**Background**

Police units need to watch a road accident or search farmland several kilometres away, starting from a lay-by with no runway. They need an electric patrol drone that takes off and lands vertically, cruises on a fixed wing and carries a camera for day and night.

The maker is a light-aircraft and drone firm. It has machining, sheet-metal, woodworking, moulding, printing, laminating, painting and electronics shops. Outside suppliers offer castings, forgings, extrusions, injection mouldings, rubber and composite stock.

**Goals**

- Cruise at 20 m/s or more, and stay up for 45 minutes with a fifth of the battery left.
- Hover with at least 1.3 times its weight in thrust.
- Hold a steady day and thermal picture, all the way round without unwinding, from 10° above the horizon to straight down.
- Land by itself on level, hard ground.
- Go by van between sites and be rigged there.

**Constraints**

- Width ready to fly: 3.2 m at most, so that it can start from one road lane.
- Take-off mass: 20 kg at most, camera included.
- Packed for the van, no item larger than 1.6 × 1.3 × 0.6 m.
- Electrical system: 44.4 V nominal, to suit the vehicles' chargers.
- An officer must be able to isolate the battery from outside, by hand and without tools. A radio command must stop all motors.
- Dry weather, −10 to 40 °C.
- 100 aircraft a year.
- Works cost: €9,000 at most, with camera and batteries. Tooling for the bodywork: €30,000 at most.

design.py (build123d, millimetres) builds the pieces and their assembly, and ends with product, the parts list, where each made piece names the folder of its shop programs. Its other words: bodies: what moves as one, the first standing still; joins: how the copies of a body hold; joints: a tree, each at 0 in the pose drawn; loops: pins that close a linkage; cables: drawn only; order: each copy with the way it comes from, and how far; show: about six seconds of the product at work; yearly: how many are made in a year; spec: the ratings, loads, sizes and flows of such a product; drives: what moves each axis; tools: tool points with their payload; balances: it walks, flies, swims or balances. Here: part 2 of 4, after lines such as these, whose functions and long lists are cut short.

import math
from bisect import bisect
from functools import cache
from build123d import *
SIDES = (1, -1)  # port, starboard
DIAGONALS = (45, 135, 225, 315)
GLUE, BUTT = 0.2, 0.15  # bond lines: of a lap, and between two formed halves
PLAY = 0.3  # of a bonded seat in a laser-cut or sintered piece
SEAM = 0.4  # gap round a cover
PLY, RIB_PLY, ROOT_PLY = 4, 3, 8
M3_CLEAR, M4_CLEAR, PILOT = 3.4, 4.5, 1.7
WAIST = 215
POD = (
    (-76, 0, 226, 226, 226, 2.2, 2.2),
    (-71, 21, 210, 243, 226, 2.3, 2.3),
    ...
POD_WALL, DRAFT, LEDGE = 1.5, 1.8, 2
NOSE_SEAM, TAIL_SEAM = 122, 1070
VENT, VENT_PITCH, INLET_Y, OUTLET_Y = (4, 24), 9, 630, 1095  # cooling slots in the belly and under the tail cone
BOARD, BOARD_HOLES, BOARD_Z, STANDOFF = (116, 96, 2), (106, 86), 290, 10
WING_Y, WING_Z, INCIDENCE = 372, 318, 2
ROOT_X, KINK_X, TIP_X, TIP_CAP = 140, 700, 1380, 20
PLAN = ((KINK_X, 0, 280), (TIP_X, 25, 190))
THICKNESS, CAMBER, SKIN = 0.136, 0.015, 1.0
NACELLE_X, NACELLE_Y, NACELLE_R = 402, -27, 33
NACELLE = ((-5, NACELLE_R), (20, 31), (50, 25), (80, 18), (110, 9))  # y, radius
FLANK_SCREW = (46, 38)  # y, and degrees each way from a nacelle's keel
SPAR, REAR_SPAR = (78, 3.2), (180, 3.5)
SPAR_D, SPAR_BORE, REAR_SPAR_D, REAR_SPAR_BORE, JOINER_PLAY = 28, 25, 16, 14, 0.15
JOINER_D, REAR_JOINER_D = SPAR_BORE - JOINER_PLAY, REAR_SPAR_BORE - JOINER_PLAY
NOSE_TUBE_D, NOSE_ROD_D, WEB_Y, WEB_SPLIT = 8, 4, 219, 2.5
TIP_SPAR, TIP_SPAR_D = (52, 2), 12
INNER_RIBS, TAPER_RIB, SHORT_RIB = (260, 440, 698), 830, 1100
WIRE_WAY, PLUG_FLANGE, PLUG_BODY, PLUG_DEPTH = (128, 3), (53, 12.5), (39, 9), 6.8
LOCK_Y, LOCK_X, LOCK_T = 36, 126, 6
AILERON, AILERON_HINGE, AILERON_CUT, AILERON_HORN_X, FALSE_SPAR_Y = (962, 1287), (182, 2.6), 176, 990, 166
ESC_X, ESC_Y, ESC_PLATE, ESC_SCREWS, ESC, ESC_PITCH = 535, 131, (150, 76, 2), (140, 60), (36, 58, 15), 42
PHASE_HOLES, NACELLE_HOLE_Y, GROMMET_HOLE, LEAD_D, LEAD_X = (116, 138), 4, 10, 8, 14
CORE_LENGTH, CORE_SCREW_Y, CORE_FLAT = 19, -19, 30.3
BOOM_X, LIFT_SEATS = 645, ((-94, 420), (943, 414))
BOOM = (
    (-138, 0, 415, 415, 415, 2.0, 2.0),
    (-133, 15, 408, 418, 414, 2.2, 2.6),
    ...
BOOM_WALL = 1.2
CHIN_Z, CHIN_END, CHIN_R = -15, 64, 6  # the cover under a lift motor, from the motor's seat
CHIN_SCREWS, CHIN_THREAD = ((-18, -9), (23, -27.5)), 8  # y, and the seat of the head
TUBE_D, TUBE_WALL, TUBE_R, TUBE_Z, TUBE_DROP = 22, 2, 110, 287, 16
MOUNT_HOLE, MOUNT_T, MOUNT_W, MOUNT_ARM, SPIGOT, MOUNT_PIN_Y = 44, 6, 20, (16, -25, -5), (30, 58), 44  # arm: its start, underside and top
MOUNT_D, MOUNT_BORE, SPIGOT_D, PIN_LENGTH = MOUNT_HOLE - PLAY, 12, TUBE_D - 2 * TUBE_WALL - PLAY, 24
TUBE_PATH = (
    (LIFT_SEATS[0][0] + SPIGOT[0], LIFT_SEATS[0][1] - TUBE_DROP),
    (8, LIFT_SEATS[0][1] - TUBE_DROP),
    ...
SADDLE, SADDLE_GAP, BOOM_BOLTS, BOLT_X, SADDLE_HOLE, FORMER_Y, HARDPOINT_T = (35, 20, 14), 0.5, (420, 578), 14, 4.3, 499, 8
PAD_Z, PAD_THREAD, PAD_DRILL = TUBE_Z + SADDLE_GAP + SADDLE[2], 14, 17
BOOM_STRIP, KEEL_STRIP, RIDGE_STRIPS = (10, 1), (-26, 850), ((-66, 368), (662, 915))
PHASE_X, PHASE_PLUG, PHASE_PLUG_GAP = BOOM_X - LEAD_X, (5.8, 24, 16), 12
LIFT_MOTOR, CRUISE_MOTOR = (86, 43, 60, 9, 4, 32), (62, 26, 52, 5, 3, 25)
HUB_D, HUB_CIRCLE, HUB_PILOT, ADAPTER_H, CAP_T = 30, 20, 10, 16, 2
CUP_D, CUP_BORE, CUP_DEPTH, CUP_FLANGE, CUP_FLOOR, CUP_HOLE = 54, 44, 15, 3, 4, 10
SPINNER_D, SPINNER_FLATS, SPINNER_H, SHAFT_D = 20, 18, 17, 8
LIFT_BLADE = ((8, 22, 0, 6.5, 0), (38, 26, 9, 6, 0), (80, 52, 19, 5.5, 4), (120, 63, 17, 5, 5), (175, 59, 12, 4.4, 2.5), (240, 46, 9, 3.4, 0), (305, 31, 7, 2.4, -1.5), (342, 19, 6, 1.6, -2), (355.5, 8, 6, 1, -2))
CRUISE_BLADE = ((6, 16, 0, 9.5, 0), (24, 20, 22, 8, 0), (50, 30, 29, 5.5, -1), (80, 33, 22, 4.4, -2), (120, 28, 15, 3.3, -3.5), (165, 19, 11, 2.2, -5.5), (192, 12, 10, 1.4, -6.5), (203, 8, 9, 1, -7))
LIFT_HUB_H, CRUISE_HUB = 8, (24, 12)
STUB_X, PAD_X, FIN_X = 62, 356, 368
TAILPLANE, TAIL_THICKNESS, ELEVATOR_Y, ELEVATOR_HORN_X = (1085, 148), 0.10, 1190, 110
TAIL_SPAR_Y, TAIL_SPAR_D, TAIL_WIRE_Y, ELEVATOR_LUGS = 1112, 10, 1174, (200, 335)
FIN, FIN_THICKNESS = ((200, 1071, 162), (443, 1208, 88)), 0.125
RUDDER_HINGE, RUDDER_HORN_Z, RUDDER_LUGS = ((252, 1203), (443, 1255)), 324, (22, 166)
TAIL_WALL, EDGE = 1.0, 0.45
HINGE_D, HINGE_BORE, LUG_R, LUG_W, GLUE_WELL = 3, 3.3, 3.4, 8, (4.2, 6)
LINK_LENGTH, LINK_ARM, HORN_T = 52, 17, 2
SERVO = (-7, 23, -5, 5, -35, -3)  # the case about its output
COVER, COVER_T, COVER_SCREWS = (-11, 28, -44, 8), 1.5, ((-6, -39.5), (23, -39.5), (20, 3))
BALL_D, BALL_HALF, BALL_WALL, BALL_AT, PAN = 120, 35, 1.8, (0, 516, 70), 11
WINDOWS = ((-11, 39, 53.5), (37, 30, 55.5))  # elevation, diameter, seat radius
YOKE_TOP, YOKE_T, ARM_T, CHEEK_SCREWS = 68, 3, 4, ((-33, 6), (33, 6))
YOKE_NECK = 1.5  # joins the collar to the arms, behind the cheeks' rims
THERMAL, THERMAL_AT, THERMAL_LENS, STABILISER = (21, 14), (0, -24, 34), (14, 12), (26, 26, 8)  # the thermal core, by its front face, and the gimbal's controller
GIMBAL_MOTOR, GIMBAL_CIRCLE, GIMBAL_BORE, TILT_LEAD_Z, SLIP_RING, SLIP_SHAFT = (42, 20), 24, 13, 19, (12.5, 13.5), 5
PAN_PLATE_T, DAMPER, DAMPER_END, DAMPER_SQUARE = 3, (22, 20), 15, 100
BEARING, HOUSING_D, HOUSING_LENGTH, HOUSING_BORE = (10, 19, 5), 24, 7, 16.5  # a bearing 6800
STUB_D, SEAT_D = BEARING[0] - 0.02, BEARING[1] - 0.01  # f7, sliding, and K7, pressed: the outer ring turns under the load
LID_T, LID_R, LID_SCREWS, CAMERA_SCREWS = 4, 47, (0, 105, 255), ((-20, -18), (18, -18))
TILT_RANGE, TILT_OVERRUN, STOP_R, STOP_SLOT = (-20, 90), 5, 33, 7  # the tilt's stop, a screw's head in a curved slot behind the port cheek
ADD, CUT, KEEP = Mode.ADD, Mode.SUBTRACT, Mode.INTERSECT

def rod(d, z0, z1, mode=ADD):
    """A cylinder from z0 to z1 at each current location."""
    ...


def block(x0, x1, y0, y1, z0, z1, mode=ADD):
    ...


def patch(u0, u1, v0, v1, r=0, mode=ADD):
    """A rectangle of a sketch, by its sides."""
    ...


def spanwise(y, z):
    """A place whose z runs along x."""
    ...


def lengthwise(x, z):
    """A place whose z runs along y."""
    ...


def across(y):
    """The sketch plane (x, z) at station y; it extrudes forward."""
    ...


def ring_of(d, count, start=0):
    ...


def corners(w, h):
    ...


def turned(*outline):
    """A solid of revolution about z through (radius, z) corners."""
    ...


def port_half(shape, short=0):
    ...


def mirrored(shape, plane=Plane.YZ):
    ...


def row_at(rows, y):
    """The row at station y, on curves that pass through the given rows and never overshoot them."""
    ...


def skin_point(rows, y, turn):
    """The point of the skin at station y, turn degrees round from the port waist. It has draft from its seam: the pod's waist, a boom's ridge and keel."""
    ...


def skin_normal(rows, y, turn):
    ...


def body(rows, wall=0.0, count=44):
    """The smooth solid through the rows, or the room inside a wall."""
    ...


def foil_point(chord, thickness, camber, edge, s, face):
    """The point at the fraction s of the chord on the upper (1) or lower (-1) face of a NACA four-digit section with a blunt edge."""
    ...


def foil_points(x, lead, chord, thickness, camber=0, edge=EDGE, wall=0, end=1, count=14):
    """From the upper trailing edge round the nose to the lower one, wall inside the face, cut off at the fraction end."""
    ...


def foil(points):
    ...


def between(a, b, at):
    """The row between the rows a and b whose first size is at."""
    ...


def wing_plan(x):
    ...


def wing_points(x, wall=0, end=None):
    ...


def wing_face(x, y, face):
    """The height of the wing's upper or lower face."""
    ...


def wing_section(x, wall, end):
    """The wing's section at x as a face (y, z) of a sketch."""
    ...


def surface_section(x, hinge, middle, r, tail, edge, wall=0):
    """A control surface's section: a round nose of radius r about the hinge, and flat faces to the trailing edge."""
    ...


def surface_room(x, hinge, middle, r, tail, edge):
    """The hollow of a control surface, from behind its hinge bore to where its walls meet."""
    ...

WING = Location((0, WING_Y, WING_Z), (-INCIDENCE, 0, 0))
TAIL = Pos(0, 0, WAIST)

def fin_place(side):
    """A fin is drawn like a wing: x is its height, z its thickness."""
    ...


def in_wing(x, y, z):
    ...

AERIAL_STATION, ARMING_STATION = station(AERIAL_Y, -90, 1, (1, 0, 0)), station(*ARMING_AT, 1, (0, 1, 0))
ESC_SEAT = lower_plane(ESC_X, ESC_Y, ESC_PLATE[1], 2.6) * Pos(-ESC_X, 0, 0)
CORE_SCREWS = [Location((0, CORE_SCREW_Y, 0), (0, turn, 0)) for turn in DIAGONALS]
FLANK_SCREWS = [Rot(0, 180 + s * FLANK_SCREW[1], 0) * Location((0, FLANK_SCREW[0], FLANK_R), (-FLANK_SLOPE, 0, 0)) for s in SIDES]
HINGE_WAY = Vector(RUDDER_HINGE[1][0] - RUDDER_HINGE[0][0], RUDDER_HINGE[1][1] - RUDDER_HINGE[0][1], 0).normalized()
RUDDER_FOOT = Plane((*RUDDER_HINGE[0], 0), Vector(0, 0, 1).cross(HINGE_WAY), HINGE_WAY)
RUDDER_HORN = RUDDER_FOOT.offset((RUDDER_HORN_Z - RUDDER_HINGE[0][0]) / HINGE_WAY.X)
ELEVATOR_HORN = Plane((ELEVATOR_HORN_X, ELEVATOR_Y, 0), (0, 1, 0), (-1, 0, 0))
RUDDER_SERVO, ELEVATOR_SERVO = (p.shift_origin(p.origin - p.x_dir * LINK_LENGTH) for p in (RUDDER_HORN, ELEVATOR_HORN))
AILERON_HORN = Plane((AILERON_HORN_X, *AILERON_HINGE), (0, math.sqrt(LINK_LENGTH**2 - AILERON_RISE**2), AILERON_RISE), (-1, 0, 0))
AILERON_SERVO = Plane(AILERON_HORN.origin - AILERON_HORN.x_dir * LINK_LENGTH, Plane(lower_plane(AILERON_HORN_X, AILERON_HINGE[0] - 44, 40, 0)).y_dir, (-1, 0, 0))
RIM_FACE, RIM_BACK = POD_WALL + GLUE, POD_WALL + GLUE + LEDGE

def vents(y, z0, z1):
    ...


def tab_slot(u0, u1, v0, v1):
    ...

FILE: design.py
# ---------------------------------------------------------------- wing


def wing_body(wall, past=0):
    """The port wing, or the room inside it, which runs past both ends."""
    return Solid.make_loft([foil(wing_points(x, wall, sum(wing_plan(x)) - 0.7 * wall)) for x in (ROOT_X - past, KINK_X, TIP_X + past)], ruled=True)


def nacelle_body(wall, past=0):
    with BuildPart() as nacelle:
        with BuildSketch(Plane.YZ.offset(NACELLE_X)):
            with BuildLine():
                curve = [(y, r - wall) for y, r in NACELLE]
                Spline(*curve, tangents=((1, 0), (1, -0.3)))
                Polyline(curve[-1], (curve[-1][0], 0), (NACELLE_Y - past, 0), (NACELLE_Y - past, curve[0][1]), curve[0])
            make_face()
        revolve(axis=Axis((NACELLE_X, 0, 0), (0, 1, 0)))
    return nacelle.part


@cache
def wing_room():
    return wing_body(SKIN, 3).fuse(nacelle_body(SKIN, 3))


@cache
def wing_shell():
    with BuildPart() as shell:
        add([wing_body(0), nacelle_body(0)])
        add(wing_room(), mode=CUT)
        with Locations((NACELLE_X, 0, 0)), Locations(*CORE_SCREWS):
            rod(6.5, 20, 40, CUT)
        with Locations((NACELLE_X, 0, 0)), Locations(*FLANK_SCREWS):
            rod(2.5, -3, 1, CUT)
    return shell.part


def seen_from_below(place, u0, u1, v0, v1, grow):
    points = [(place * Pos(u, v)).position for u in (u0, u1) for v in (v0, v1)]
    xs, ys = [p.X for p in points], [p.Y for p in points]
    return (min(xs) - grow, max(xs) + grow, min(ys) - grow, max(ys) + grow, 3.5)


SERVO_SEAT = Location(AILERON_SERVO) * Location((0, SERVO[3], 0), (90, 0, 0))  # the cover's inner face, z into the wing
AILERON_NOTCH = (AILERON[0] - 2, AILERON[1] + 2, AILERON_CUT, 300, 3.5)
PADS = [(WING.inverse() * Pos(BOOM_X, y, PAD_Z)).position.Y for y in BOOM_BOLTS]
LOWER_WINDOWS = [
    seen_from_below(Pos(ESC_X, 0, 0) * ESC_SEAT, -ESC_PLATE[0] / 2, ESC_PLATE[0] / 2, -ESC_PLATE[1] / 2, ESC_PLATE[1] / 2, 0.6),
    seen_from_below(SERVO_SEAT, *COVER, 0.6),
    *[(BOOM_X - BOLT_X - HARDPOINT_T / 2 - 1.5, BOOM_X + BOLT_X + HARDPOINT_T / 2 + 1.5, y - SADDLE[1] / 2 - 1.5, y + SADDLE[1] / 2 + 1.5, 3.5) for y in PADS],
]
LOWER_HOLES = [(PHASE_X, y, GROMMET_HOLE) for y in PHASE_HOLES] + [(NACELLE_X, NACELLE_HOLE_Y, GROMMET_HOLE)]  # ways for the motors' leads


@cache
def make_wing_skin(keep):
    with BuildPart() as skin:
        add(wing_shell())
        face = 1 if keep == Keep.TOP else -1
        block(ROOT_X + GLUE, TIP_X - GLUE, NACELLE_Y + GLUE, 300, face * BUTT / 2, face * 40, KEEP)
        with BuildSketch():
            for window in [AILERON_NOTCH] + LOWER_WINDOWS * (keep == Keep.BOTTOM):
                patch(*window)
            for x, y, d in LOWER_HOLES * (keep == Keep.BOTTOM):
                with Locations((x, y)):
                    Circle(d / 2)
        extrude(amount=40, both=True, mode=CUT)
    return skin.part


def make_wing_skin_starboard(keep):
    return mirrored(make_wing_skin(keep))


def nose_centre(x, d):
    """Where a tube of diameter d lies in the leading edge, against both skins."""
    return (max(p.Y + math.sqrt((d / 2 + 0.05) ** 2 - p.Z**2) for p in foil_points(x, *wing_plan(x), THICKNESS, CAMBER, SKIN + 0.2, SKIN, 0.1, 20) if abs(p.Z) < d / 2), 0)


def rib(x, holes, end=None, slots=(), thick=RIB_PLY):
    """A plywood rib for station x, with (y, z, diameter) holes, a fork for the leading edge's tube and a half slot for the rear web"""
    nose = NOSE_TUBE_D if x < KINK_X else NOSE_ROD_D
    with BuildPart() as part:
        with BuildSketch(Plane.YZ):
            add(wing_section(x + thick / 2, SKIN + 0.15, end or sum(wing_plan(x)) - 16))
            for y, z, d in [*holes, (*nose_centre(x, nose), nose + PLAY)]:
                with Locations((y, z)):
                    Circle(d / 2, mode=CUT)
            patch(-10, nose_centre(x, nose)[0] + nose / 8, -20, 20, mode=CUT)
            if not end:
                tab_slot(WEB_Y, WEB_Y + RIB_PLY, WEB_SPLIT, 30)
            for y, z, w, h, r in slots:
                patch(y - w / 2, y + w / 2, z - h / 2, z + h / 2, r, CUT)
        extrude(amount=thick / 2, both=True)
    return part.part


SPAR_HOLES = [(*SPAR, SPAR_D + PLAY), (*REAR_SPAR, REAR_SPAR_D + PLAY)]
TIP_SPAR_HOLE = (*TIP_SPAR, TIP_SPAR_D + PLAY)
ROOT_RIB_X = ROOT_X + SEAM + ROOT_PLY / 2
HARDPOINT_XS = [BOOM_X - s * BOLT_X for s in SIDES]
AILERON_RIBS = (AILERON[0] - 2 - RIB_PLY / 2, AILERON[1] + 2 + RIB_PLY / 2)
FALSE_SPAR_TAB = (FALSE_SPAR_Y + RIB_PLY / 2, AILERON_HINGE[1], RIB_PLY + PLAY, 6 + PLAY, 0)


def make_root_rib():
    """Thick, as its bond takes the spar's torque over to the rear joiner."""
    return rib(ROOT_RIB_X, SPAR_HOLES, slots=[(*WIRE_WAY, PLUG_BODY[0] + 0.4, PLUG_BODY[1] + 0.4, 0), (LOCK_Y, 0, 14 + PLAY, LOCK_T + PLAY, 0)], thick=ROOT_PLY)


def make_inner_rib():
    return rib(KINK_X - 2, SPAR_HOLES + [(36, 2, 18), (203, 3, 11)], slots=[(*WIRE_WAY, 56, 20, 8)])


def make_taper_rib():
    return rib(TAPER_RIB, SPAR_HOLES + [(40, 2, 16)], slots=[(*WIRE_WAY, 52, 18, 8)])


def make_aileron_inner_rib():
    return rib(AILERON_RIBS[0], [(*SPAR, JOINER_D + PLAY), (*AILERON_HINGE, HINGE_D + PLAY), TIP_SPAR_HOLE], slots=[(*WIRE_WAY, 46, 16, 7), FALSE_SPAR_TAB])


def make_short_rib():
    return rib(SHORT_RIB, [(*SPAR, JOINER_D + PLAY), TIP_SPAR_HOLE], FALSE_SPAR_Y, [(*WIRE_WAY, 46, 13, 6)])


def make_aileron_outer_rib():
    return rib(AILERON_RIBS[1], [(*AILERON_HINGE, HINGE_D + PLAY), TIP_SPAR_HOLE], 204, [(108, 3, 64, 12, 5), FALSE_SPAR_TAB])


def make_false_spar():
    """Closes the wing in front of the aileron"""
    x0, x1, y = AILERON_RIBS[0] + RIB_PLY / 2, AILERON_RIBS[1] - RIB_PLY / 2, FALSE_SPAR_Y + RIB_PLY
    with BuildPart() as spar:
        with BuildSketch(across(y)):
            Polygon(*[(x, wing_face(x, y, face) - face * (SKIN + 0.15)) for x, face in ((x0, -1), (x1, -1), (x1, 1), (x0, 1))], align=None)
            patch(x0 - RIB_PLY, x1 + RIB_PLY, AILERON_HINGE[1] - 3, AILERON_HINGE[1] + 3)
        extrude(amount=RIB_PLY)
    return spar.part


def make_rear_web():
    """A comb: its half slots space the ribs and the hardpoints, and its edges tie the skins together"""
    x0, x1, y = ROOT_X + SEAM, AILERON_RIBS[0] + RIB_PLY / 2, WEB_Y + RIB_PLY
    places = [(ROOT_RIB_X, ROOT_PLY), *[(x, HARDPOINT_T) for x in HARDPOINT_XS], *[(x, RIB_PLY) for x in (*INNER_RIBS, TAPER_RIB, AILERON_RIBS[0])]]
    with BuildPart() as web:
        with BuildSketch(across(y)):
            Polygon(*[(x, wing_face(x, y, face) - face * (SKIN + 0.15)) for face in (-1, 1) for x in (x0, KINK_X, x1)[::-face]], align=None)
            for x, thick in places:
                tab_slot(x - thick / 2, x + thick / 2, -20, WEB_SPLIT - PLAY)
        extrude(amount=RIB_PLY)
    return web.part


def make_lock_tongue():
    """Reaches from behind the root rib into the fairing, where a screw draws it down"""
    inner = ROOT_RIB_X + ROOT_PLY / 2 - LOCK_X
    with BuildPart() as tongue:
        with BuildSketch():
            patch(-7, inner + 1, -7, 7, 2)
            patch(inner, inner + 8, -14, 14, 1)
            Circle(2, mode=CUT)  # tapped M4
        extrude(amount=LOCK_T / 2, both=True)
    return tongue.part


def make_hardpoint():
    """One of two aluminium ribs on both spars, each with a tapped pad for each pair of the boom's saddles"""
    to_ground = Location((WING_Y, WING_Z), -INCIDENCE)
    with BuildPart() as hardpoint:
        with BuildSketch(Plane.YZ):
            with Locations(to_ground):
                add(wing_section(BOOM_X, SKIN + 0.2, WEB_Y + 2 * RIB_PLY))
                patch(0, PADS[0] - 10.5, -30, 30, mode=CUT)
                tab_slot(WEB_Y, WEB_Y + 20, WEB_SPLIT, 30)
                for y, z, d in SPAR_HOLES:
                    with Locations((y, z)):
                        Circle(d / 2, mode=CUT)
                patch(98, 165, -30, 11, 8, CUT)  # an arch over the leads
            for y in BOOM_BOLTS:
                patch(y - SADDLE[1] / 2, y + SADDLE[1] / 2, PAD_Z - 10, PAD_Z, mode=CUT)
                patch(y - SADDLE[1] / 2, y + SADDLE[1] / 2, PAD_Z, PAD_Z + 6)
        extrude(amount=HARDPOINT_T / 2, both=True)
        with Locations(*[(0, y, PAD_Z) for y in BOOM_BOLTS]):
            rod(4, 0, PAD_THREAD, CUT)  # tapped M4
            rod(3.3, 0, PAD_DRILL, CUT)
    return hardpoint.part


def make_nacelle_core():
    """Leads the cruise motor's thrust to the spar. Its sleeve stops against a rib, and the leading edge's tube clocks it"""
    back, half = NACELLE_Y + CORE_LENGTH, INNER_RIBS[1] - RIB_PLY / 2 - NACELLE_X
    with BuildPart() as core:
        with Locations(lengthwise(0, 0)):
            rod(2 * (NACELLE_R - SKIN - GLUE), NACELLE_Y, back)
            rod(CUP_D + SEAM, NACELLE_Y, back - 2.5, CUT)
            rod(24, NACELLE_Y, back, CUT)
        for x in (-15, 15):
            with BuildSketch(Plane.YZ.offset(x)):
                Polygon((back - 1, -20), (FLANK_SCREW[0] + 3, -17), (SPAR[0], -10), (SPAR[0], 17), (36, 16), (back - 1, 20), align=None)
            extrude(amount=1.4, both=True)
        block(-15, 15, back - 1, SPAR[0] - SPAR_D / 2, NOSE_TUBE_D / 2 + 1, NOSE_TUBE_D / 2 + 3)  # shear web
        with Locations(spanwise(*SPAR)):
            rod(SPAR_D + 4, -half, half)
            rod(SPAR_D + PLAY, -40, 40, CUT)
        block(-9, 9, SPAR[0] - SPAR_D, SPAR[0] + SPAR_D, -20, SPAR[1] - 9, CUT)  # way for the motor's leads
        with Locations(spanwise(*nose_centre(NACELLE_X, NOSE_TUBE_D))):
            rod(NOSE_TUBE_D + PLAY, -40, 40, CUT)
        with Locations(*FLANK_SCREWS):
            rod(8, -10, -SKIN - 0.6)
            rod(PILOT, -8, 0, CUT)
        with Locations(*CORE_SCREWS):
            rod(M3_CLEAR, 20, 40, CUT)
            rod(6.5, CORE_FLAT, 40, CUT)
    return core.part


def make_esc_frame():
    """Bonded inside the lower skin; the speed controllers' plate is screwed to it"""
    w, h = ESC_PLATE[0] / 2, ESC_PLATE[1] / 2
    with BuildPart() as frame:
        with Locations(ESC_SEAT):
            block(-w - 6, w + 6, -h - 5, h + 5, -4, 2.2)
            with Locations(*corners(*ESC_SCREWS)):
                rod(6.5, 0, 6)
        add(extrude(Face(foil([Vector(-100, p.Y, p.Z) for p in wing_points(ESC_X, SKIN + GLUE, 250)])), 200, (1, 0, 0), mode=Mode.PRIVATE), mode=KEEP)
        with Locations(ESC_SEAT):
            block(-w - SEAM, w + SEAM, -h - SEAM, h + SEAM, -5, 0, CUT)
            block(-w + 10, w - 10, -h + 6, h - 6, -1, 8, CUT)
            with Locations(*corners(*ESC_SCREWS)):
                rod(PILOT, -1, 8, CUT)
    return frame.part


def make_esc_plate():
    """The speed controllers' heat sink, flush in the wing's underside"""
    with BuildPart() as plate:
        with BuildSketch():
            RectangleRounded(*ESC_PLATE[:2], 3)
            with Locations(*corners(*ESC_SCREWS)):
                Circle(1.25, mode=CUT)
        extrude(amount=-ESC_PLATE[2])
    return plate.part


def servo_pocket(plane):
    """The seat of a servo's cover, the room for case and arm, the screws' pilot holes and the lead's way."""
    with Locations(plane):
        block(COVER[0] - SEAM, COVER[1] + SEAM, SERVO[3], 14, COVER[2] - SEAM, COVER[3] + SEAM, CUT)
        block(SERVO[0] - 0.3, SERVO[1] + 0.3, SERVO[2] - 0.2, 8, SERVO[4] - 0.3, SERVO[5] + 0.3, CUT)
        block(SERVO[0] - 0.3, 9, SERVO[2] + 0.4, 8, SERVO[5], 2.5, CUT)
        with Locations(*[lengthwise(x, z) for x, z in COVER_SCREWS]):
            rod(PILOT, -1.5, 8, CUT)
        with Locations((9, -1, 0)):
            rod(5, COVER[2] - 12, COVER[3] + 6, CUT)


def servo_block(plane, inner=-12, outer=12, mode=CUT):
    with Locations(plane):
        block(COVER[0] - 2, COVER[1] + 2, inner, outer, COVER[2] - 2, COVER[3] + 2, mode)


@cache
def make_servo_frame():
    """Bonded inside the lower skin, round the aileron's servo"""
    with BuildPart() as frame:
        with Locations(AILERON_SERVO):
            block(COVER[0] - 5, COVER[1] + 5, 2.6, 9, COVER[2] - 5, COVER[3] + 5)
            with Locations(*[lengthwise(x, z) for x, z in COVER_SCREWS]):
                rod(6, -1, 4)
        add(Solid.make_loft([foil(wing_points(x, SKIN + GLUE, 200)) for x in (AILERON[0], SHORT_RIB)], ruled=True), mode=KEEP)
        servo_pocket(AILERON_SERVO)
    return frame.part


def make_servo_frame_starboard():
    return mirrored(make_servo_frame())


def horn_slot(plane):
    with Locations(plane):
        block(4 - PLAY / 2, 16 + PLAY / 2, -1.5, 14, -(HORN_T + PLAY) / 2, (HORN_T + PLAY) / 2, CUT)


def horn_block(plane):
    with Locations(plane):
        block(0, 19, -12, 12, -4, 4, CUT)


def aileron_row(x):
    hinge = AILERON_HINGE[0]
    return (x, *AILERON_HINGE, (wing_face(x, hinge, 1) - wing_face(x, hinge, -1)) / 2, sum(wing_plan(x)), SKIN)


@cache
def make_aileron():
    with BuildPart() as aileron:
        add(Solid.make_loft([surface_section(*aileron_row(x)) for x in AILERON], ruled=True))
        with BuildPart(mode=CUT):
            add(Solid.make_loft([surface_room(*aileron_row(x)) for x in (AILERON[0] - 1, AILERON[1] + 1)], ruled=True))
            horn_block(AILERON_HORN)
        with Locations(spanwise(*AILERON_HINGE)):
            rod(HINGE_BORE, AILERON[0] - 1, AILERON[1] + 1, CUT)
            rod(HINGE_D + 4, AILERON[0] + 45, AILERON[1] - 12, CUT)
        horn_slot(AILERON_HORN)
    return aileron.part


def make_aileron_starboard():
    return mirrored(make_aileron())


@cache
def make_wing_tip():
    lead, chord = wing_plan(TIP_X)
    rounds = [(math.sin(math.radians(a)), math.cos(math.radians(a))) for a in (0, 20, 40, 58, 72, 82)]
    with BuildPart() as tip:
        add(Solid.make_loft([foil(foil_points(TIP_X + TIP_CAP * out, lead + 34 * (1 - full), chord - 44 * (1 - full), THICKNESS * full, CAMBER, SKIN + 0.2)) for out, full in rounds]))
        add(Solid.make_loft([foil(wing_points(x, SKIN + GLUE, 196)) for x in (TIP_X - 8, TIP_X + 0.5)], ruled=True))
        add(Solid.make_loft([foil(wing_points(TIP_X - 9, SKIN + GLUE + 1.5, 184)), foil(foil_points(TIP_X + 12, lead + 14, chord - 50, 0.105, CAMBER))], ruled=True), mode=CUT)
    return tip.part


def make_wing_tip_starboard():
    return mirrored(make_wing_tip())


# ---------------------------------------------------------------- booms

LIFT_SCREWS, LIFT_LEAD = ring_of(LIFT_MOTOR[5], 4, 45), ring_of(LIFT_MOTOR[2] + 2, 6)[2]  # the leads leave at a notch of the motor's base
TIPS = [Location((0, y, z), (0, 0, turn)) for (y, z), turn in zip(LIFT_SEATS, (0, 180))]  # y runs along the boom toward the wing
BOLT_PLACES = [Pos(s * BOLT_X, y, TUBE_Z) for y in BOOM_BOLTS for s in SIDES]
CHIN_TAPS = [Pos(0, y, face) for (y, _), face in zip(CHIN_SCREWS, (-MOUNT_T, MOUNT_ARM[1]))]


def lead_seat(tip):
    """Where a lift motor's leads enter the boom, with z out of the skin."""
    at = (tip * LIFT_LEAD).position
    turn = min(range(10, 170), key=lambda a: abs(skin_point(BOOM, at.Y, a).X - at.X))
    return Location(Plane(skin_point(BOOM, at.Y, turn), z_dir=skin_normal(BOOM, at.Y, turn)))


LEAD_SEATS = [lead_seat(tip) for tip in TIPS]


def chin_notch(end, grow=0):
    """The side view (y, z) of the cover under the front (0) or rear motor."""
    (y, z), way = LIFT_SEATS[end], SIDES[end]
    with BuildSketch() as notch:
        patch(y - way * 52, y + way * (CHIN_END + grow), z - 45, z + CHIN_Z + grow, CHIN_R + grow)
    return notch.sketch


@cache
def wing_notch():
    """The side view (y, z) of what the wing takes out of a boom."""
    ys = [PLAN[0][2] * (1 - math.cos(math.pi / 2 * k / 12)) for k in range(1, 13)]
    lower = [(p.Y, p.Z) for p in (in_wing(0, y, wing_face(BOOM_X, y, -1) - 0.6) for y in ys)]
    (front, _), (back, z) = lower[0], lower[-1]
    with BuildSketch() as notch:
        with BuildLine():
            Spline(*lower)
            RadiusArc(lower[-1], (back + 4, z + 4), -4)
            Polyline((back + 4, z + 4), (back + 4, 340), (front, 340), lower[0])
        make_face()
    return notch.sketch


@cache
@cache
def boom_side():
    """What both halves share."""
    with BuildPart() as shell:
        add(body(BOOM, count=70))
        add(body(BOOM, BOOM_WALL, 70), mode=CUT)
        for notch in (wing_notch(), chin_notch(0), chin_notch(1)):
            extrude(Plane.YZ * notch, amount=40, both=True, mode=CUT)
        with Locations(*TIPS):
            rod(MOUNT_HOLE, -7, 3, CUT)
        with Locations(*BOLT_PLACES):
            rod(8.5, -30, -10, CUT)
    return port_half(shell.part, BUTT / 2)


def with_lead_hole(side, seat):
    with BuildPart() as half:
        add(side)
        with Locations(seat):
            rod(GROMMET_HOLE, -4, 2, CUT)
    return half.part


@cache
def make_boom_half():
    return with_lead_hole(boom_side(), LEAD_SEATS[1])


@cache
def make_boom_half_starboard():
    return with_lead_hole(mirrored(boom_side()), LEAD_SEATS[0])


@cache
def make_motor_cover():
    """Closes the boom under a lift motor's screws and plug; two posts draw it up to the mount."""
    with BuildPart() as cover:
        add(TIPS[0].inverse() * body(BOOM, count=70))
        add(TIPS[0].inverse() * extrude(Plane.YZ * chin_notch(0, -SEAM), amount=40, both=True, mode=Mode.PRIVATE), mode=KEEP)
        add(TIPS[0].inverse() * body(BOOM, BOOM_WALL, 70), mode=CUT)
        for (y, seat), tap in zip(CHIN_SCREWS, CHIN_TAPS):
            with Locations((0, y)):
                rod(8.6, row_at(BOOM, LIFT_SEATS[0][0] + y - 4)[1] - LIFT_SEATS[0][1] + 0.3, tap.position.Z)
                rod(M3_CLEAR, -40, 0, CUT)
                rod(6.2, -40, seat, CUT)
    return cover.part


def make_boom_strip(span, face):
    """Lies behind a boom's seam at the ridge (1) or the keel, half on each side"""
    width, thick = BOOM_STRIP
    ys = [span[0] + (span[1] - span[0]) * k / 80 for k in range(81)]
    seam = [(skin_point(BOOM, y, 90 * face), skin_normal(BOOM, y, 90 * face)) for y in ys]
    outer, inner = ([((p - n * (BOOM_WALL + 0.35 + depth)).Y, (p - n * (BOOM_WALL + 0.35 + depth)).Z) for p, n in seam] for depth in (0, thick))
    with BuildPart() as strip:
        with BuildSketch(Plane.YZ):
            with BuildLine():
                Spline(*outer)
                Spline(*inner)
                Line(outer[0], inner[0])
                Line(outer[-1], inner[-1])
            make_face()
        extrude(amount=width / 2, both=True)
    return strip.part


def make_boom_tube():
    """Drilled only at its tips; the saddles grip it where it bends most"""
    with BuildPart() as tube:
        with BuildLine(Plane.YZ) as path:
            FilletPolyline(*TUBE_PATH, radius=TUBE_R)
        with BuildSketch(across(TUBE_PATH[0][0])):
            with Locations((0, TUBE_PATH[0][1])):
                Circle(TUBE_D / 2)
                Circle(TUBE_D / 2 - TUBE_WALL, mode=CUT)
        sweep(path=path.line)
        with Locations(*TIPS), Locations((0, MOUNT_PIN_Y, -TUBE_DROP)):
            rod(4, -TUBE_D, TUBE_D, CUT)
    return tube.part


def make_saddle():
    """One half of the clamp that holds a boom's tube under the hardpoints, with a bolt on each side of the tube"""
    with BuildPart() as saddle:
        block(-SADDLE[0] / 2, SADDLE[0] / 2, -SADDLE[1] / 2, SADDLE[1] / 2, SADDLE_GAP, SADDLE_GAP + SADDLE[2])
        with Locations(lengthwise(0, 0)):
            rod(TUBE_D, -SADDLE[1], SADDLE[1], CUT)
        with Locations(*ring_of(2 * BOLT_X, 2)):
            rod(SADDLE_HOLE, 0, 20, CUT)
    return saddle.part


def make_boom_former():
    """Steadies the boom's shell on its tube"""
    points = [skin_point(BOOM, FORMER_Y, a) - skin_normal(BOOM, FORMER_Y, a) * (BOOM_WALL + 0.15) for a in range(0, 360, 9)]
    with BuildPart() as former:
        with BuildSketch(across(FORMER_Y + PLY / 2)):
            add(Face(Wire([Edge.make_spline([(p.X, p.Z) for p in points], periodic=True)])))
            patch(-30, 30, TUBE_Z + 8, 330, mode=CUT)
            patch(-30, 30, 250, row_at(BOOM, FORMER_Y)[1] + BOOM_WALL + BOOM_STRIP[1] + 0.6, mode=CUT)  # over the keel's strip
            with Locations((0, TUBE_Z + 15)):
                SlotCenterToCenter(30, TUBE_D + PLAY, rotation=90, mode=CUT)
        extrude(amount=PLY)
    return former.part


def mount_outline():
    with BuildSketch() as outline:
        Circle(MOUNT_D / 2)
        patch(-MOUNT_W / 2, MOUNT_W / 2, 0, SPIGOT[1])
        fillet([v for v in outline.vertices() if 0 < v.Y < MOUNT_D / 2 and abs(abs(v.X) - MOUNT_W / 2) < 0.01], 6)
    return outline.sketch


def make_lift_mount():
    """The motor's seat, with a hollow spigot for the boom's tube"""
    start, low, high = MOUNT_ARM
    with BuildPart() as mount:
        extrude(Pos(0, 0, low) * mount_outline(), amount=high - low)
        rod(MOUNT_D, high, 0)
        block(-30, 30, -30, start, low, -MOUNT_T, CUT)
        block(-30, 30, *SPIGOT, low, 0, CUT)
        with Locations(lengthwise(0, -TUBE_DROP)):
            add(turned((0, SPIGOT[0]), (SPIGOT_D / 2, SPIGOT[0]), (SPIGOT_D / 2, SPIGOT[1] - 0.8), (SPIGOT_D / 2 - 0.8, SPIGOT[1]), (0, SPIGOT[1])))
            rod(MOUNT_BORE, SPIGOT[0] + 4, SPIGOT[1], CUT)
        rod(MOUNT_BORE, -MOUNT_T, 0, CUT)
        with Locations(*LIFT_SCREWS):
            rod(M4_CLEAR, -MOUNT_T, 0, CUT)
        with Locations(*CHIN_TAPS):
            rod(3, 0, CHIN_THREAD, CUT)  # tapped M3
            rod(2.5, 0, CHIN_THREAD + 3, CUT)
        with Locations((0, MOUNT_PIN_Y)):
            rod(4, low, 0, CUT)
    return mount.part


# ---------------------------------------------------------------- drives

HUB_SCREWS, CRUISE_SCREWS = ring_of(HUB_CIRCLE, 4, 45), ring_of(CRUISE_MOTOR[5], 4)
CUP_SCREWS = [Rot(0, 0, turn) * spanwise(0, NACELLE_Y - CUP_FLANGE - CORE_SCREW_Y) for turn in DIAGONALS]
ADAPTER = (
    (HUB_PILOT / 2 + 0.05, 0.5), (HUB_PILOT / 2 + 0.55, 0), (18, 0), (18, 2.5), (13, 6.5), (13, 10), (HUB_D / 2, 13), (HUB_D / 2, ADAPTER_H),
    (HUB_PILOT / 2 - 0.05, ADAPTER_H), (HUB_PILOT / 2 - 0.05, ADAPTER_H + 4.5), (HUB_PILOT / 2 - 0.55, ADAPTER_H + 5), (0, ADAPTER_H + 5), (0, 8), (HUB_PILOT / 2 + 0.05, 8),
)  # fmt: skip
SPINNER = ((SPINNER_D / 2, 0), (SPINNER_D / 2, 5), (8.8, 7), (8.4, 11), (7.2, 14.5), (5.5, SPINNER_H))


def make_rotor_adapter():
    with BuildPart() as adapter:
        add(turned(*ADAPTER))
        with Locations(*HUB_SCREWS):
            rod(3.2, 0, ADAPTER_H, CUT)
    return adapter.part


def make_rotor_cap():
    with BuildPart() as cap:
        with BuildSketch():
            Circle(HUB_D / 2)
            Circle(4, mode=CUT)
            with Locations(*HUB_SCREWS):
                Circle(1.6, mode=CUT)
        extrude(amount=CAP_T)
    return cap.part


def make_cruise_mount():
    """A cup with the motor on its floor; its spigot enters the nacelle's core."""
    back = -CUP_FLANGE - CUP_DEPTH
    with BuildPart() as cup:
        add(turned((CUP_HOLE / 2, 0), (NACELLE_R - 0.5, 0), (NACELLE_R, -0.5), (NACELLE_R, -CUP_FLANGE), (CUP_D / 2, -CUP_FLANGE), (CUP_D / 2, back + 1), (CUP_D / 2 - 1, back), (CUP_BORE / 2, back), (CUP_BORE / 2, -CUP_FLOOR), (CUP_HOLE / 2, -CUP_FLOOR)))
        with Locations(*CRUISE_SCREWS):
            rod(M3_CLEAR, -CUP_FLOOR, 0, CUT)
        with Locations(*CUP_SCREWS):
            rod(3, CUP_BORE / 2 - 2, CUP_D, CUT)  # tapped M3
    return cup.part


def make_spinner():
    with BuildPart() as spinner:
        add(turned((SHAFT_D / 2, 0), *SPINNER, (SHAFT_D / 2, SPINNER_H)))
        with BuildSketch():
            Circle(SPINNER_D)
            RegularPolygon(SPINNER_FLATS / 2, 6, major_radius=False, mode=CUT)
        extrude(amount=SPINNER_H, mode=CUT)
    return spinner.part


def make_motor_base(size):
    _, height, base, deep, thread, circle = size
    with BuildPart() as part:
        with BuildSketch():
            Circle(base / 2)
            with PolarLocations(base / 2 + 1, *((4, 45) if size is CRUISE_MOTOR else (6, 0))):
                Circle(base * 0.14, mode=CUT)  # open between the arms
        extrude(amount=deep)
        rod(circle - thread - 3, 0, height - 9)  # bearing tube
        rod(10.2, 0, height, CUT)
        with Locations(*(CRUISE_SCREWS if size is CRUISE_MOTOR else LIFT_SCREWS)):
            rod(thread, 0, deep, CUT)
    return part.part


def make_motor_windings(size):
    bell, height, _, deep, thread, circle = size
    with BuildPart() as part:
        with BuildSketch(Plane.XY.offset(deep + 2)):
            Circle(bell / 2 - 4)
            Circle((circle - thread - 3) / 2, mode=CUT)
            with PolarLocations(bell / 2 - 7, 18):
                Rectangle(12, 1.6, mode=CUT)  # between the coils
        extrude(amount=height - deep - 11)
    return part.part


def motor_bell(size, seat, crown):
    bell, height, _, deep = size[:4]
    r, rim = bell / 2, height - crown
    with BuildPart() as part:
        add(turned((r - 3.5, deep + 0.5), (r - 0.8, deep + 0.5), (r, deep + 1.3), (r, rim - 0.8), (r - 0.8, rim), (seat / 2, height), (0, height), (0, 1), (5, 1), (5, height - 8), (seat / 2 - 2, height - 8), (seat / 2 + 1, height - 3.5), (r - 3.5, rim - 1.6)))
        with BuildSketch(Plane.XY.offset(rim - 3)):
            with PolarLocations((seat / 2 + r) / 2 - 0.5, 6, 30):
                RectangleRounded(r - seat / 2 - 9, bell * 0.23, 3, mode=ADD)  # air windows between six spokes
        extrude(amount=crown + 3, mode=CUT)
    return part.part


def make_lift_bell():
    height = LIFT_MOTOR[1]
    with BuildPart() as bell:
        add(motor_bell(LIFT_MOTOR, 36, 6))
        rod(HUB_PILOT, height, height + 3)
        with Locations(*HUB_SCREWS):
            rod(3, height - 7, height, CUT)
    return bell.part


def make_cruise_bell():
    height = CRUISE_MOTOR[1]
    with BuildPart() as bell:
        add(motor_bell(CRUISE_MOTOR, 24, 3))
        rod(SHAFT_D, height, height + CRUISE_HUB[1] + 16)
    return bell.part


def blade(rows):
    """A blade along x that turns anticlockwise about z."""
    sections = []
    for radius, chord, pitch, thick, drop in rows:
        place = Location((radius, 0, -drop), (pitch, 0, 0))
        points = foil_points(0, -0.42 * chord, chord, thick / chord, 0.035 * bool(pitch), 0.3, count=6)
        sections.append(foil([(place * Pos(0, -p.Y, p.Z)).position for p in points]))
    return Solid.make_loft(sections)


@cache
def propeller(rows, hub, height, bore, screws=False):
    with BuildPart() as part:
        with PolarLocations(0, 2):
            add(Pos(0, 0, height / 2) * blade(rows))
        with BuildPart(mode=CUT):  # the hub's faces stay clear
            rod(hub + 3, -10, 0)
            rod(hub + 3, height, height + 10)
        rod(hub, 0, height)
        rod(bore, 0, height, CUT)
        if screws:
            with Locations(*HUB_SCREWS):
                rod(3.2, 0, height, CUT)
    return part.part


def make_lift_rotor(clockwise):
    rotor = propeller(LIFT_BLADE, HUB_D, LIFT_HUB_H, HUB_PILOT, True)
    return mirrored(rotor) if clockwise else rotor


def make_cruise_propeller(clockwise):
    part = propeller(CRUISE_BLADE, *CRUISE_HUB, SHAFT_D + 0.1)
    return mirrored(part) if clockwise else part

# ---------------------------------------------------------------- tail

ELEVATOR_R = foil_point(TAILPLANE[1], TAIL_THICKNESS, 0, EDGE, (ELEVATOR_Y - TAILPLANE[0]) / TAILPLANE[1], 1).Z
ELEVATOR_AXIS = Plane((0, ELEVATOR_Y, 0), (0, 1, 0), (1, 0, 0))


def tail_body(x0, x1, wall=0, end=1):
    return Solid.make_loft([foil(foil_points(x, *TAILPLANE, TAIL_THICKNESS, wall=wall, end=end)) for x in (x0, x1)], ruled=True)


def hinge_cove(axis, span, radii, lugs, bore):
    """Cuts a fixed surface back from the hinge along the plane's z, and gives it its hinge lugs."""
    (z0, z1), (r0, r1) = span, radii
    with BuildPart() as cove:
        with BuildSketch(Plane(axis.origin, axis.x_dir, -axis.y_dir)):
            Polygon((-0.7 * r0, z0), (90, z0), (90, z1), (-0.7 * r1, z1), align=None)
        extrude(amount=15, both=True)
        add(Solid.make_loft([Wire.make_circle(r + 0.5, axis.offset(z)) for z, r in zip(span, radii)], ruled=True))
        with Locations(axis):
            for z in lugs:
                rod(2 * LUG_R, z - LUG_W / 2, z + LUG_W / 2, CUT)
                block(-9, 0, -LUG_R + 0.6, LUG_R - 0.6, z - LUG_W / 2, z + LUG_W / 2, CUT)
            rod(bore, z0, z1)
    return cove.part


def lug_notches(axis, lugs):
    with Locations(axis):
        for z in lugs:
            block(-12, LUG_R + 0.8, -12, 12, z - LUG_W / 2 - 0.4, z + LUG_W / 2 + 0.4, CUT)


def glue_well(plane):
    """Round the hinge rod and open to the horn's slot: the horn's epoxy fills it, and holds the rod without play where the pushrod pulls"""
    d, length = GLUE_WELL
    with Locations(plane):
        rod(d, -length / 2, length / 2, CUT)
        block(0, d, -HINGE_D / 2, HINGE_D / 2, -(HORN_T + PLAY) / 2, (HORN_T + PLAY) / 2, CUT)


def make_tail_cone():
    with BuildPart() as cone:
        add(body(POD))
        block(-80, 80, TAIL_SEAM, 1300, 100, 300, KEEP)
        add(TAIL * tail_body(-STUB_X, STUB_X))  # the tailplane's roots
        with BuildPart():  # spigot into the shells
            add(body(POD, RIM_FACE))
            block(-80, 80, TAIL_SEAM - 14, TAIL_SEAM + 3, 100, 300, KEEP)
        with BuildPart():
            add(body(POD, POD_WALL / 2))
            block(-80, 80, TAIL_SEAM + 0.2, TAIL_SEAM + 3, 100, 300, KEEP)
        with BuildPart(mode=CUT):
            add(body(POD, POD_WALL))
            block(-80, 80, 1000, TAIL_SEAM + 3, 100, 300, CUT)
        add([body(POD, RIM_BACK), TAIL * tail_body(4 - STUB_X, STUB_X - 4, TAIL_WALL + 0.2, 0.66)], mode=CUT)
        for y, d in ((TAIL_SPAR_Y, TAIL_SPAR_D + PLAY), (TAIL_WIRE_Y, 6), (ELEVATOR_Y, HINGE_BORE)):
            with Locations(spanwise(y, WAIST)):
                rod(d, -STUB_X - 1, STUB_X + 1, CUT)
        vents(OUTLET_Y, 130, 180)
        with Locations(AERIAL_STATION):
            rod(12, -3, 0.4)
            rod(6.5, -4, 1, CUT)
        with Locations(ARMING_STATION):  # seat of the arming button
            rod(17, -4, 0.4)
            rod(12 + PLAY, -6, 1, CUT)
    return cone.part


@cache
def make_tailplane():
    with BuildPart() as plane:
        add(tail_body(STUB_X, PAD_X))
        with BuildPart(mode=CUT):
            add(tail_body(STUB_X + 4, PAD_X - 4, TAIL_WALL, 0.65))
            block(ELEVATOR_LUGS[0] - 1, ELEVATOR_LUGS[0] + 1, 1000, 1300, -20, 20, CUT)
            servo_block(ELEVATOR_SERVO)
        add(hinge_cove(ELEVATOR_AXIS, (STUB_X - 1, PAD_X + 1), (ELEVATOR_R, ELEVATOR_R), ELEVATOR_LUGS, HINGE_BORE), mode=CUT)
        for y, d in ((TAIL_SPAR_Y, TAIL_SPAR_D + PLAY), (TAIL_WIRE_Y, 6)):
            with Locations(spanwise(y, 0)):
                rod(d, STUB_X - 1, PAD_X + 1, CUT)
        servo_pocket(ELEVATOR_SERVO)
    return plane.part


def make_tailplane_starboard():
    return mirrored(make_tailplane())


@cache
def make_elevator():
    """Its hinge rod goes in dry and is glued only at the horn, so that the nylon can grow along it"""

    def row(x):
        return (x, ELEVATOR_Y, 0, ELEVATOR_R, sum(TAILPLANE), EDGE)

    with BuildPart() as part:
        add(Solid.make_loft([surface_section(*row(x)) for x in (STUB_X + 0.6, PAD_X - 0.6)], ruled=True))
        with BuildPart(mode=CUT):
            add(Solid.make_loft([surface_room(*row(x)) for x in (STUB_X, PAD_X)], ruled=True))
            horn_block(ELEVATOR_HORN)
        lug_notches(ELEVATOR_AXIS, ELEVATOR_LUGS)
        with Locations(ELEVATOR_AXIS):
            rod(HINGE_D + PLAY, STUB_X, PAD_X, CUT)
        horn_slot(ELEVATOR_HORN)
        glue_well(ELEVATOR_HORN)
    return part.part


def make_elevator_starboard():
    return mirrored(make_elevator())


def rudder_row(height):
    _, lead, chord = between(*FIN, height)
    hinge = between(*RUDDER_HINGE, height)[1]
    return (height, hinge, 0, foil_point(chord, FIN_THICKNESS, 0, EDGE, (hinge - lead) / chord, 1).Z, lead + chord, EDGE)


RUDDER_LENGTH = (RUDDER_HINGE[1][0] - RUDDER_HINGE[0][0]) / HINGE_WAY.X


def fin(side):
    """The fin for the port (1) or starboard tip of the tailplane; its inner face is +z to port, -z to starboard."""
    def room(height, back):
        _, lead, chord = between(*FIN, height)
        return foil(foil_points(height, lead, chord, FIN_THICKNESS, wall=TAIL_WALL, end=(rudder_row(height)[1] - back - lead) / chord))

    root = fin_place(1).inverse() * TAIL
    with BuildPart() as part:
        add(Solid.make_loft([foil(foil_points(*row, FIN_THICKNESS)) for row in FIN], ruled=True))
        add(root * tail_body(PAD_X, FIN_X))  # pad for the tailplane
        with BuildPart(mode=CUT):
            add(Solid.make_loft([room(FIN[0][0] + 2, 10), room(FIN[1][0] - 3, 8)], ruled=True))
            servo_block(RUDDER_SERVO)
            with Locations((WAIST, TAIL_SPAR_Y, 0)):
                rod(TAIL_SPAR_D + 5, -12, 12, CUT)
        add(hinge_cove(RUDDER_FOOT, (-0.6, RUDDER_LENGTH + 20), (rudder_row(RUDDER_HINGE[0][0])[3], rudder_row(RUDDER_HINGE[1][0] + 20)[3]), RUDDER_LUGS, HINGE_BORE), mode=CUT)
        with Locations((WAIST, TAIL_SPAR_Y, 0)):
            rod(TAIL_SPAR_D + PLAY, -6, 14, CUT)
        with Locations((WAIST, TAIL_WIRE_Y, 0)):
            rod(6, 0, 14, CUT)
        servo_pocket(RUDDER_SERVO)
    return part.part if side > 0 else mirrored(part.part, Plane.XY)


def make_fin():
    return fin(1)


def make_fin_starboard():
    return fin(-1)


@cache
def make_rudder():
    """Its hinge rod is kept as the elevator's is."""
    foot = RUDDER_HINGE[0][0] - 16
    with BuildPart() as rudder:
        add(Solid.make_loft([surface_section(*rudder_row(height)) for height in (foot, RUDDER_HINGE[1][0])], ruled=True))
        add(Solid.make_loft([surface_room(*rudder_row(height)) for height in (foot, RUDDER_HORN_Z - 14)], ruled=True), mode=CUT)
        split(bisect_by=RUDDER_FOOT)
        lug_notches(RUDDER_FOOT, RUDDER_LUGS)
        with Locations(RUDDER_FOOT):
            rod(HINGE_D + PLAY, -1, RUDDER_LENGTH + 5, CUT)
        horn_slot(RUDDER_HORN)
        glue_well(RUDDER_HORN)
    return rudder.part


def make_rudder_starboard():
    return mirrored(make_rudder(), Plane.XY)


# ---------------------------------------------------------------- servo linkages

LINK_BALL_Z, LINK_BALL_H = HORN_T / 2 + 4.1, 6


def make_horn():
    with BuildPart() as horn:
        with BuildSketch():
            Polygon((4, -1.5), (16, -1.5), (16, 6), (2.5, LINK_ARM + 2.2), (-2.4, LINK_ARM - 2.4), (4, 11), align=None)
            with Locations((0, LINK_ARM)):
                Circle(3.5)
                Circle(1, mode=CUT)  # tapped M2
        extrude(amount=HORN_T / 2, both=True)
    return horn.part


def make_servo_cover():
    with BuildPart() as cover:
        with BuildSketch(Plane.XZ):
            patch(*COVER, 3)
            patch(-8, 8, -HORN_T / 2 - 0.6, HORN_T / 2 + 0.6, 1, CUT)
            with Locations(*COVER_SCREWS):
                Circle(1.25, mode=CUT)
        extrude(amount=COVER_T / 2, both=True)
    return cover.part


def make_servo_case():
    with BuildPart() as case:
        block(*SERVO)
        fillet(case.edges().filter_by(Axis.Z), 1)
        rod(5.1, SERVO[5] - 4, SERVO[5], CUT)
    return case.part


def make_servo_arm():
    with BuildPart() as arm:
        rod(5, SERVO[5] - 3.8, 0)
        rod(8, SERVO[5] + 0.3, HORN_T / 2)
        with BuildSketch():
            with Locations((0, LINK_ARM / 2)):
                SlotCenterToCenter(LINK_ARM, 5.5, rotation=90)
            with Locations((0, LINK_ARM)):
                Circle(1, mode=CUT)
        extrude(amount=HORN_T / 2, both=True)
    return arm.part


def make_link_ball():
    with BuildPart() as ball:
        with Locations((0, 0, LINK_BALL_Z)):
            Sphere(2.5)
        rod(3.4, HORN_T / 2, LINK_BALL_Z)
        rod(8, HORN_T / 2 + LINK_BALL_H, 10, CUT)
        rod(2.1, 0, 10, CUT)
    return ball.part


def make_pushrod():
    with BuildPart() as pushrod:
        with Locations(spanwise(0, LINK_BALL_Z)):
            rod(2, 4, LINK_LENGTH - 4)
            rod(4.4, 4.5, 15)
            rod(4.4, LINK_LENGTH - 15, LINK_LENGTH - 4.5)
        with Locations((0, 0, LINK_BALL_Z), (LINK_LENGTH, 0, LINK_BALL_Z)):
            Box(10, 3, 2.4)
            Cylinder(4, 2.6)
            Sphere(2.55, mode=CUT)
    return pushrod.part


# ---------------------------------------------------------------- camera ball

BALL_R, ARM_X = BALL_D / 2, BALL_HALF + 0.5
GIMBAL_SCREWS = ring_of(GIMBAL_CIRCLE, 3, 90)
TILT_FACE = ARM_X - GIMBAL_MOTOR[1]  # where the ball meets the tilt motor's rotor
ALONG_X = spanwise(0, 0)
WINDOW_PLACES = [Rot(90 - elevation, 0, 0) for elevation, _, _ in WINDOWS]
LID_SCREW_PLACES = [spanwise(42 * math.cos(math.radians(a)), 42 * math.sin(math.radians(a))) for a in LID_SCREWS]
PIVOT_SCREWS, PIVOT_FLANGE = ring_of(20, 2, 90), 2.5
STOP_SWING = (TILT_RANGE[1] - TILT_RANGE[0]) / 2 + TILT_OVERRUN
STOP_PLACE = Rot(-sum(TILT_RANGE) / 2, 0, 0) * spanwise(0, -STOP_R) * Pos(0, 0, BALL_HALF)  # straight under the axis at mid travel


def turret(r, top):
    """A cylinder that ends below in a half ball."""
    with BuildPart() as part:
        with BuildSketch(Plane.YZ):
            with BuildLine():
                RadiusArc((0, -r), (r, 0), -r)
                Polyline((r, 0), (r, top), (0, top), (0, -r))
            make_face()
        revolve(axis=Axis.Z)
    return part.part


def make_yoke():
    inner = BALL_R - BALL_WALL - 0.3
    with BuildPart() as yoke:
        add(turret(inner, YOKE_TOP))
        block(-ARM_X - ARM_T, ARM_X + ARM_T, -BALL_D, BALL_D, -BALL_D, BALL_D, KEEP)
        with BuildPart():  # the collar between the cheeks
            rod(BALL_D, 46, YOKE_TOP)
            block(-BALL_HALF, BALL_HALF, -BALL_D, BALL_D, 0, BALL_D, KEEP)
        with BuildPart(mode=CUT):
            add(turret(inner - YOKE_NECK, YOKE_TOP - YOKE_T))
            block(-BALL_D, BALL_D, -BALL_D, BALL_D, -BALL_D, 46)
            block(-16, 16, -BALL_D, 0, 0, 58)  # notch that clears the thermal picture at 10 degrees up
            block(-ARM_X, ARM_X, -BALL_D, BALL_D, -BALL_D, BALL_D, KEEP)
        with Locations(*[spanwise(y, z) for y, z in CHEEK_SCREWS]):
            for s in SIDES:
                rod(6, s * ARM_X, s * (ARM_X + 7))
                rod(PILOT, s * (ARM_X + 1.5), s * BALL_R, CUT)
        with Locations(spanwise(0, 54)):  # cable ways
            rod(14, -BALL_R, BALL_R, CUT)
        with Locations(spanwise(0, TILT_LEAD_Z)):
            rod(5, 0, BALL_R, CUT)
        rod(GIMBAL_BORE - PLAY, YOKE_TOP, YOKE_TOP + 6)  # pilot for the pan motor; it turns the slip ring's rotor
        rod(SLIP_SHAFT + PLAY, YOKE_TOP, YOKE_TOP + 6, CUT)
        rod(10, YOKE_TOP - YOKE_T, YOKE_TOP + 3, CUT)
        with Locations(*GIMBAL_SCREWS):
            rod(M3_CLEAR, YOKE_TOP - YOKE_T, YOKE_TOP, CUT)
        with Locations(ALONG_X):
            rod(12 + PLAY, -BALL_R, BALL_R, CUT)
            with Locations(*GIMBAL_SCREWS):
                rod(M3_CLEAR, 0, BALL_R, CUT)
            with Locations(*PIVOT_SCREWS):
                rod(PILOT, -BALL_R, 0, CUT)
        with BuildSketch(Plane.YZ.offset(ARM_X)):  # the slot's ends stop the ball before it wrings the camera's lead
            SlotArc(Edge.make_circle(STOP_R, start_angle=270 - STOP_SWING, end_angle=270 + STOP_SWING), STOP_SLOT)
        extrude(amount=ARM_T, mode=CUT)
    return yoke.part


def make_cheek():
    with BuildPart() as cheek:
        add(turret(BALL_R, YOKE_TOP + 2))
        with BuildPart(mode=CUT):
            add(turret(BALL_R - BALL_WALL, YOKE_TOP + 0.3))
            with Locations(*[spanwise(y, z) for y, z in CHEEK_SCREWS]):
                rod(8, ARM_X + 7, BALL_D, CUT)
        split(bisect_by=Plane.YZ.offset(ARM_X))
        with Locations(*[spanwise(y, z) for y, z in CHEEK_SCREWS]):
            rod(2.5, ARM_X, BALL_D, CUT)
            rod(4.8, ARM_X + 8.5, BALL_D, CUT)
    return cheek.part


def make_ball():
    with BuildPart() as ball:
        Sphere(BALL_R, rotation=(0, 90, 0))
        block(-BALL_HALF, BALL_HALF, -BALL_D, BALL_D, -BALL_D, BALL_D, KEEP)
        with BuildPart(mode=CUT):
            Sphere(BALL_R - BALL_WALL, rotation=(0, 90, 0))
            block(-BALL_HALF + LID_T + 2, BALL_HALF - 2, -BALL_D, BALL_D, -BALL_D, BALL_D, KEEP)
            with Locations(ALONG_X):
                rod(2 * LID_R - 5, -BALL_HALF, 0)
                rod(GIMBAL_MOTOR[0] + 6, TILT_FACE - 3, BALL_HALF, CUT)  # cup for the tilt motor
            with Locations(*LID_SCREW_PLACES):
                rod(7, -BALL_HALF, -BALL_HALF + LID_T + 6, CUT)
            with Locations(STOP_PLACE):  # boss for the stop screw's insert
                rod(9, -11, 0, CUT)
            for place, (_, d, seat) in zip(WINDOW_PLACES, WINDOWS):
                with Locations(place):
                    rod(d + 4, seat - 2, BALL_D, CUT)
            with Locations(THERMAL_AT):  # sleeve for the thermal core
                block(-THERMAL[0] / 2 - 1.5, THERMAL[0] / 2 + 1.5, -1.5, THERMAL[1] - 3, -THERMAL[0] / 2 - 1.5, BALL_R, CUT)
        with Locations(THERMAL_AT):
            block(-(THERMAL[0] + PLAY) / 2, (THERMAL[0] + PLAY) / 2, 0, THERMAL[1], -(THERMAL[0] + PLAY) / 2, (THERMAL[0] + PLAY) / 2, CUT)
            with Locations(lengthwise(0, 0)):
                rod(THERMAL_LENS[0] + 1, -2, 0, CUT)
        with Locations(ALONG_X):
            rod(2 * LID_R + 0.4, -BALL_HALF, -BALL_HALF + LID_T, CUT)
            rod(GIMBAL_MOTOR[0] + 2, TILT_FACE, BALL_HALF, CUT)
            with Locations(*GIMBAL_SCREWS):
                rod(M3_CLEAR, 0, TILT_FACE, CUT)
        with Locations(*LID_SCREW_PLACES):
            rod(PILOT, -BALL_HALF, -BALL_HALF + LID_T + 6, CUT)
        with Locations(STOP_PLACE):
            rod(4, -5.5, 0, CUT)
            rod(M3_CLEAR, -9, 0, CUT)
        for place, (_, d, seat) in zip(WINDOW_PLACES, WINDOWS):
            add(place * turned((0, seat - 4), (d / 2 - 2, seat - 4), (d / 2 - 2, seat), ((d + PLAY) / 2, seat), ((d + PLAY) / 2, seat + 2), (d / 2 + 7.5, seat + 8), (0, seat + 8)), mode=CUT)
    return ball.part


def make_ball_lid():
    """Carries the camera and the bearing"""
    inside = -BALL_HALF + LID_T
    with BuildPart() as lid:
        with Locations(ALONG_X):
            rod(2 * LID_R, -BALL_HALF, inside)
            rod(HOUSING_D + 5, inside, HOUSING_LENGTH + 1 - BALL_HALF)
            rod(HOUSING_D + PLAY, -BALL_HALF, HOUSING_LENGTH - BALL_HALF, CUT)
            rod(HOUSING_D - 3, -BALL_HALF, 0, CUT)
        with Locations(*[spanwise(y, z) for y, z in CAMERA_SCREWS]):
            rod(8, inside, inside + 8)
            rod(M3_CLEAR, -BALL_HALF, 0, CUT)
            rod(6.4, -BALL_HALF, inside + 4, CUT)
        with Locations(*LID_SCREW_PLACES):
            rod(2.5, -BALL_HALF, 0, CUT)
            rod(4.8, -BALL_HALF, -BALL_HALF + 2, CUT)
    return lid.part


HOUSING = ((SEAT_D / 2 + 0.4, 0), (SEAT_D / 2, 0.4), (SEAT_D / 2, BEARING[2]), (HOUSING_BORE / 2, BEARING[2]), (HOUSING_BORE / 2, HOUSING_LENGTH), (HOUSING_D / 2, HOUSING_LENGTH), (HOUSING_D / 2, 0))


def make_bearing_housing():
    """A turned seat for the bearing, bonded into the lid"""
    return turned(*HOUSING)


PIVOT = ((3.5, 0), (13, 0), (13, PIVOT_FLANGE), (6, PIVOT_FLANGE), (6, PIVOT_FLANGE + ARM_T + 0.5), (STUB_D / 2, PIVOT_FLANGE + ARM_T + 0.5), (STUB_D / 2, 12.2), (4.7, 12.5), (3.5, 12.5))


def make_tilt_pivot():
    """A hollow stub that slides into the ball's bearing, which floats on it while the tilt motor locates the ball; the camera's lead runs through it"""
    with BuildPart() as pivot:
        add(turned(*PIVOT))
        with Locations(*PIVOT_SCREWS):
            rod(2.5, 0, PIVOT_FLANGE, CUT)
    return pivot.part


def make_pan_plate():
    with BuildPart() as plate:
        with BuildSketch():
            Circle(GIMBAL_MOTOR[0] / 2 + 3)
            for turn in (45, -45):
                SlotCenterToCenter(DAMPER_SQUARE * math.sqrt(2), DAMPER_END + 1, rotation=turn)
            Circle((SLIP_RING[0] + PLAY) / 2, mode=CUT)
            with Locations(*GIMBAL_SCREWS):
                Circle(M3_CLEAR / 2, mode=CUT)
            with Locations(*corners(DAMPER_SQUARE, DAMPER_SQUARE)):
                Circle(M4_CLEAR / 2, mode=CUT)
        extrude(amount=PAN_PLATE_T)
    return plate.part


def make_gimbal_stator():
    d, h = GIMBAL_MOTOR
    with BuildPart() as stator:
        rod(d, 0, 6)
        rod(d - 6, 6, h - 6.5)
        rod(GIMBAL_BORE + 4.2, 0, h, CUT)
        with Locations(*GIMBAL_SCREWS):
            rod(3, 0, 6, CUT)
    return stator.part


def make_gimbal_rotor():
    d, h = GIMBAL_MOTOR
    with BuildPart() as rotor:
        add(turned((GIMBAL_BORE / 2, 1), (GIMBAL_BORE / 2 + 2, 1), (GIMBAL_BORE / 2 + 2, h - 6), (d / 2 - 2.7, h - 6), (d / 2 - 2.7, 6.4), (d / 2, 6.4), (d / 2, h - 0.6), (d / 2 - 0.6, h), (GIMBAL_BORE / 2, h)))
        with Locations(*GIMBAL_SCREWS):
            rod(3, h - 6, h, CUT)
    return rotor.part


CAMERA_FACE, CAMERA_TOP = -BALL_HALF + LID_T + 8, 8


def make_camera():
    with BuildPart() as camera:
        block(CAMERA_FACE, 9, -27, 26, -26, CAMERA_TOP)
        with Locations(lengthwise(-1, -9)):
            rod(26, -36, -27)
        with Locations(*[spanwise(y, z) for y, z in CAMERA_SCREWS]):
            rod(3, CAMERA_FACE, CAMERA_FACE + 6, CUT)
    return camera.part


def make_thermal_core():
    """Its lens stands in the middle of its window, close behind it."""
    with BuildPart() as core:
        block(-THERMAL[0] / 2, THERMAL[0] / 2, 0, THERMAL[1], -THERMAL[0] / 2, THERMAL[0] / 2)
        with Locations(lengthwise(0, 0)):
            rod(THERMAL_LENS[0], -THERMAL_LENS[1], 0)
    return core.part


# ---------------------------------------------------------------- electrics


def make_power_board():
    with BuildPart() as board:
        with BuildSketch():
            RectangleRounded(*BOARD[:2], 3)
            with Locations(*corners(*BOARD_HOLES)):
                Circle(1.6, mode=CUT)
        extrude(amount=BOARD[2])
    return board.part
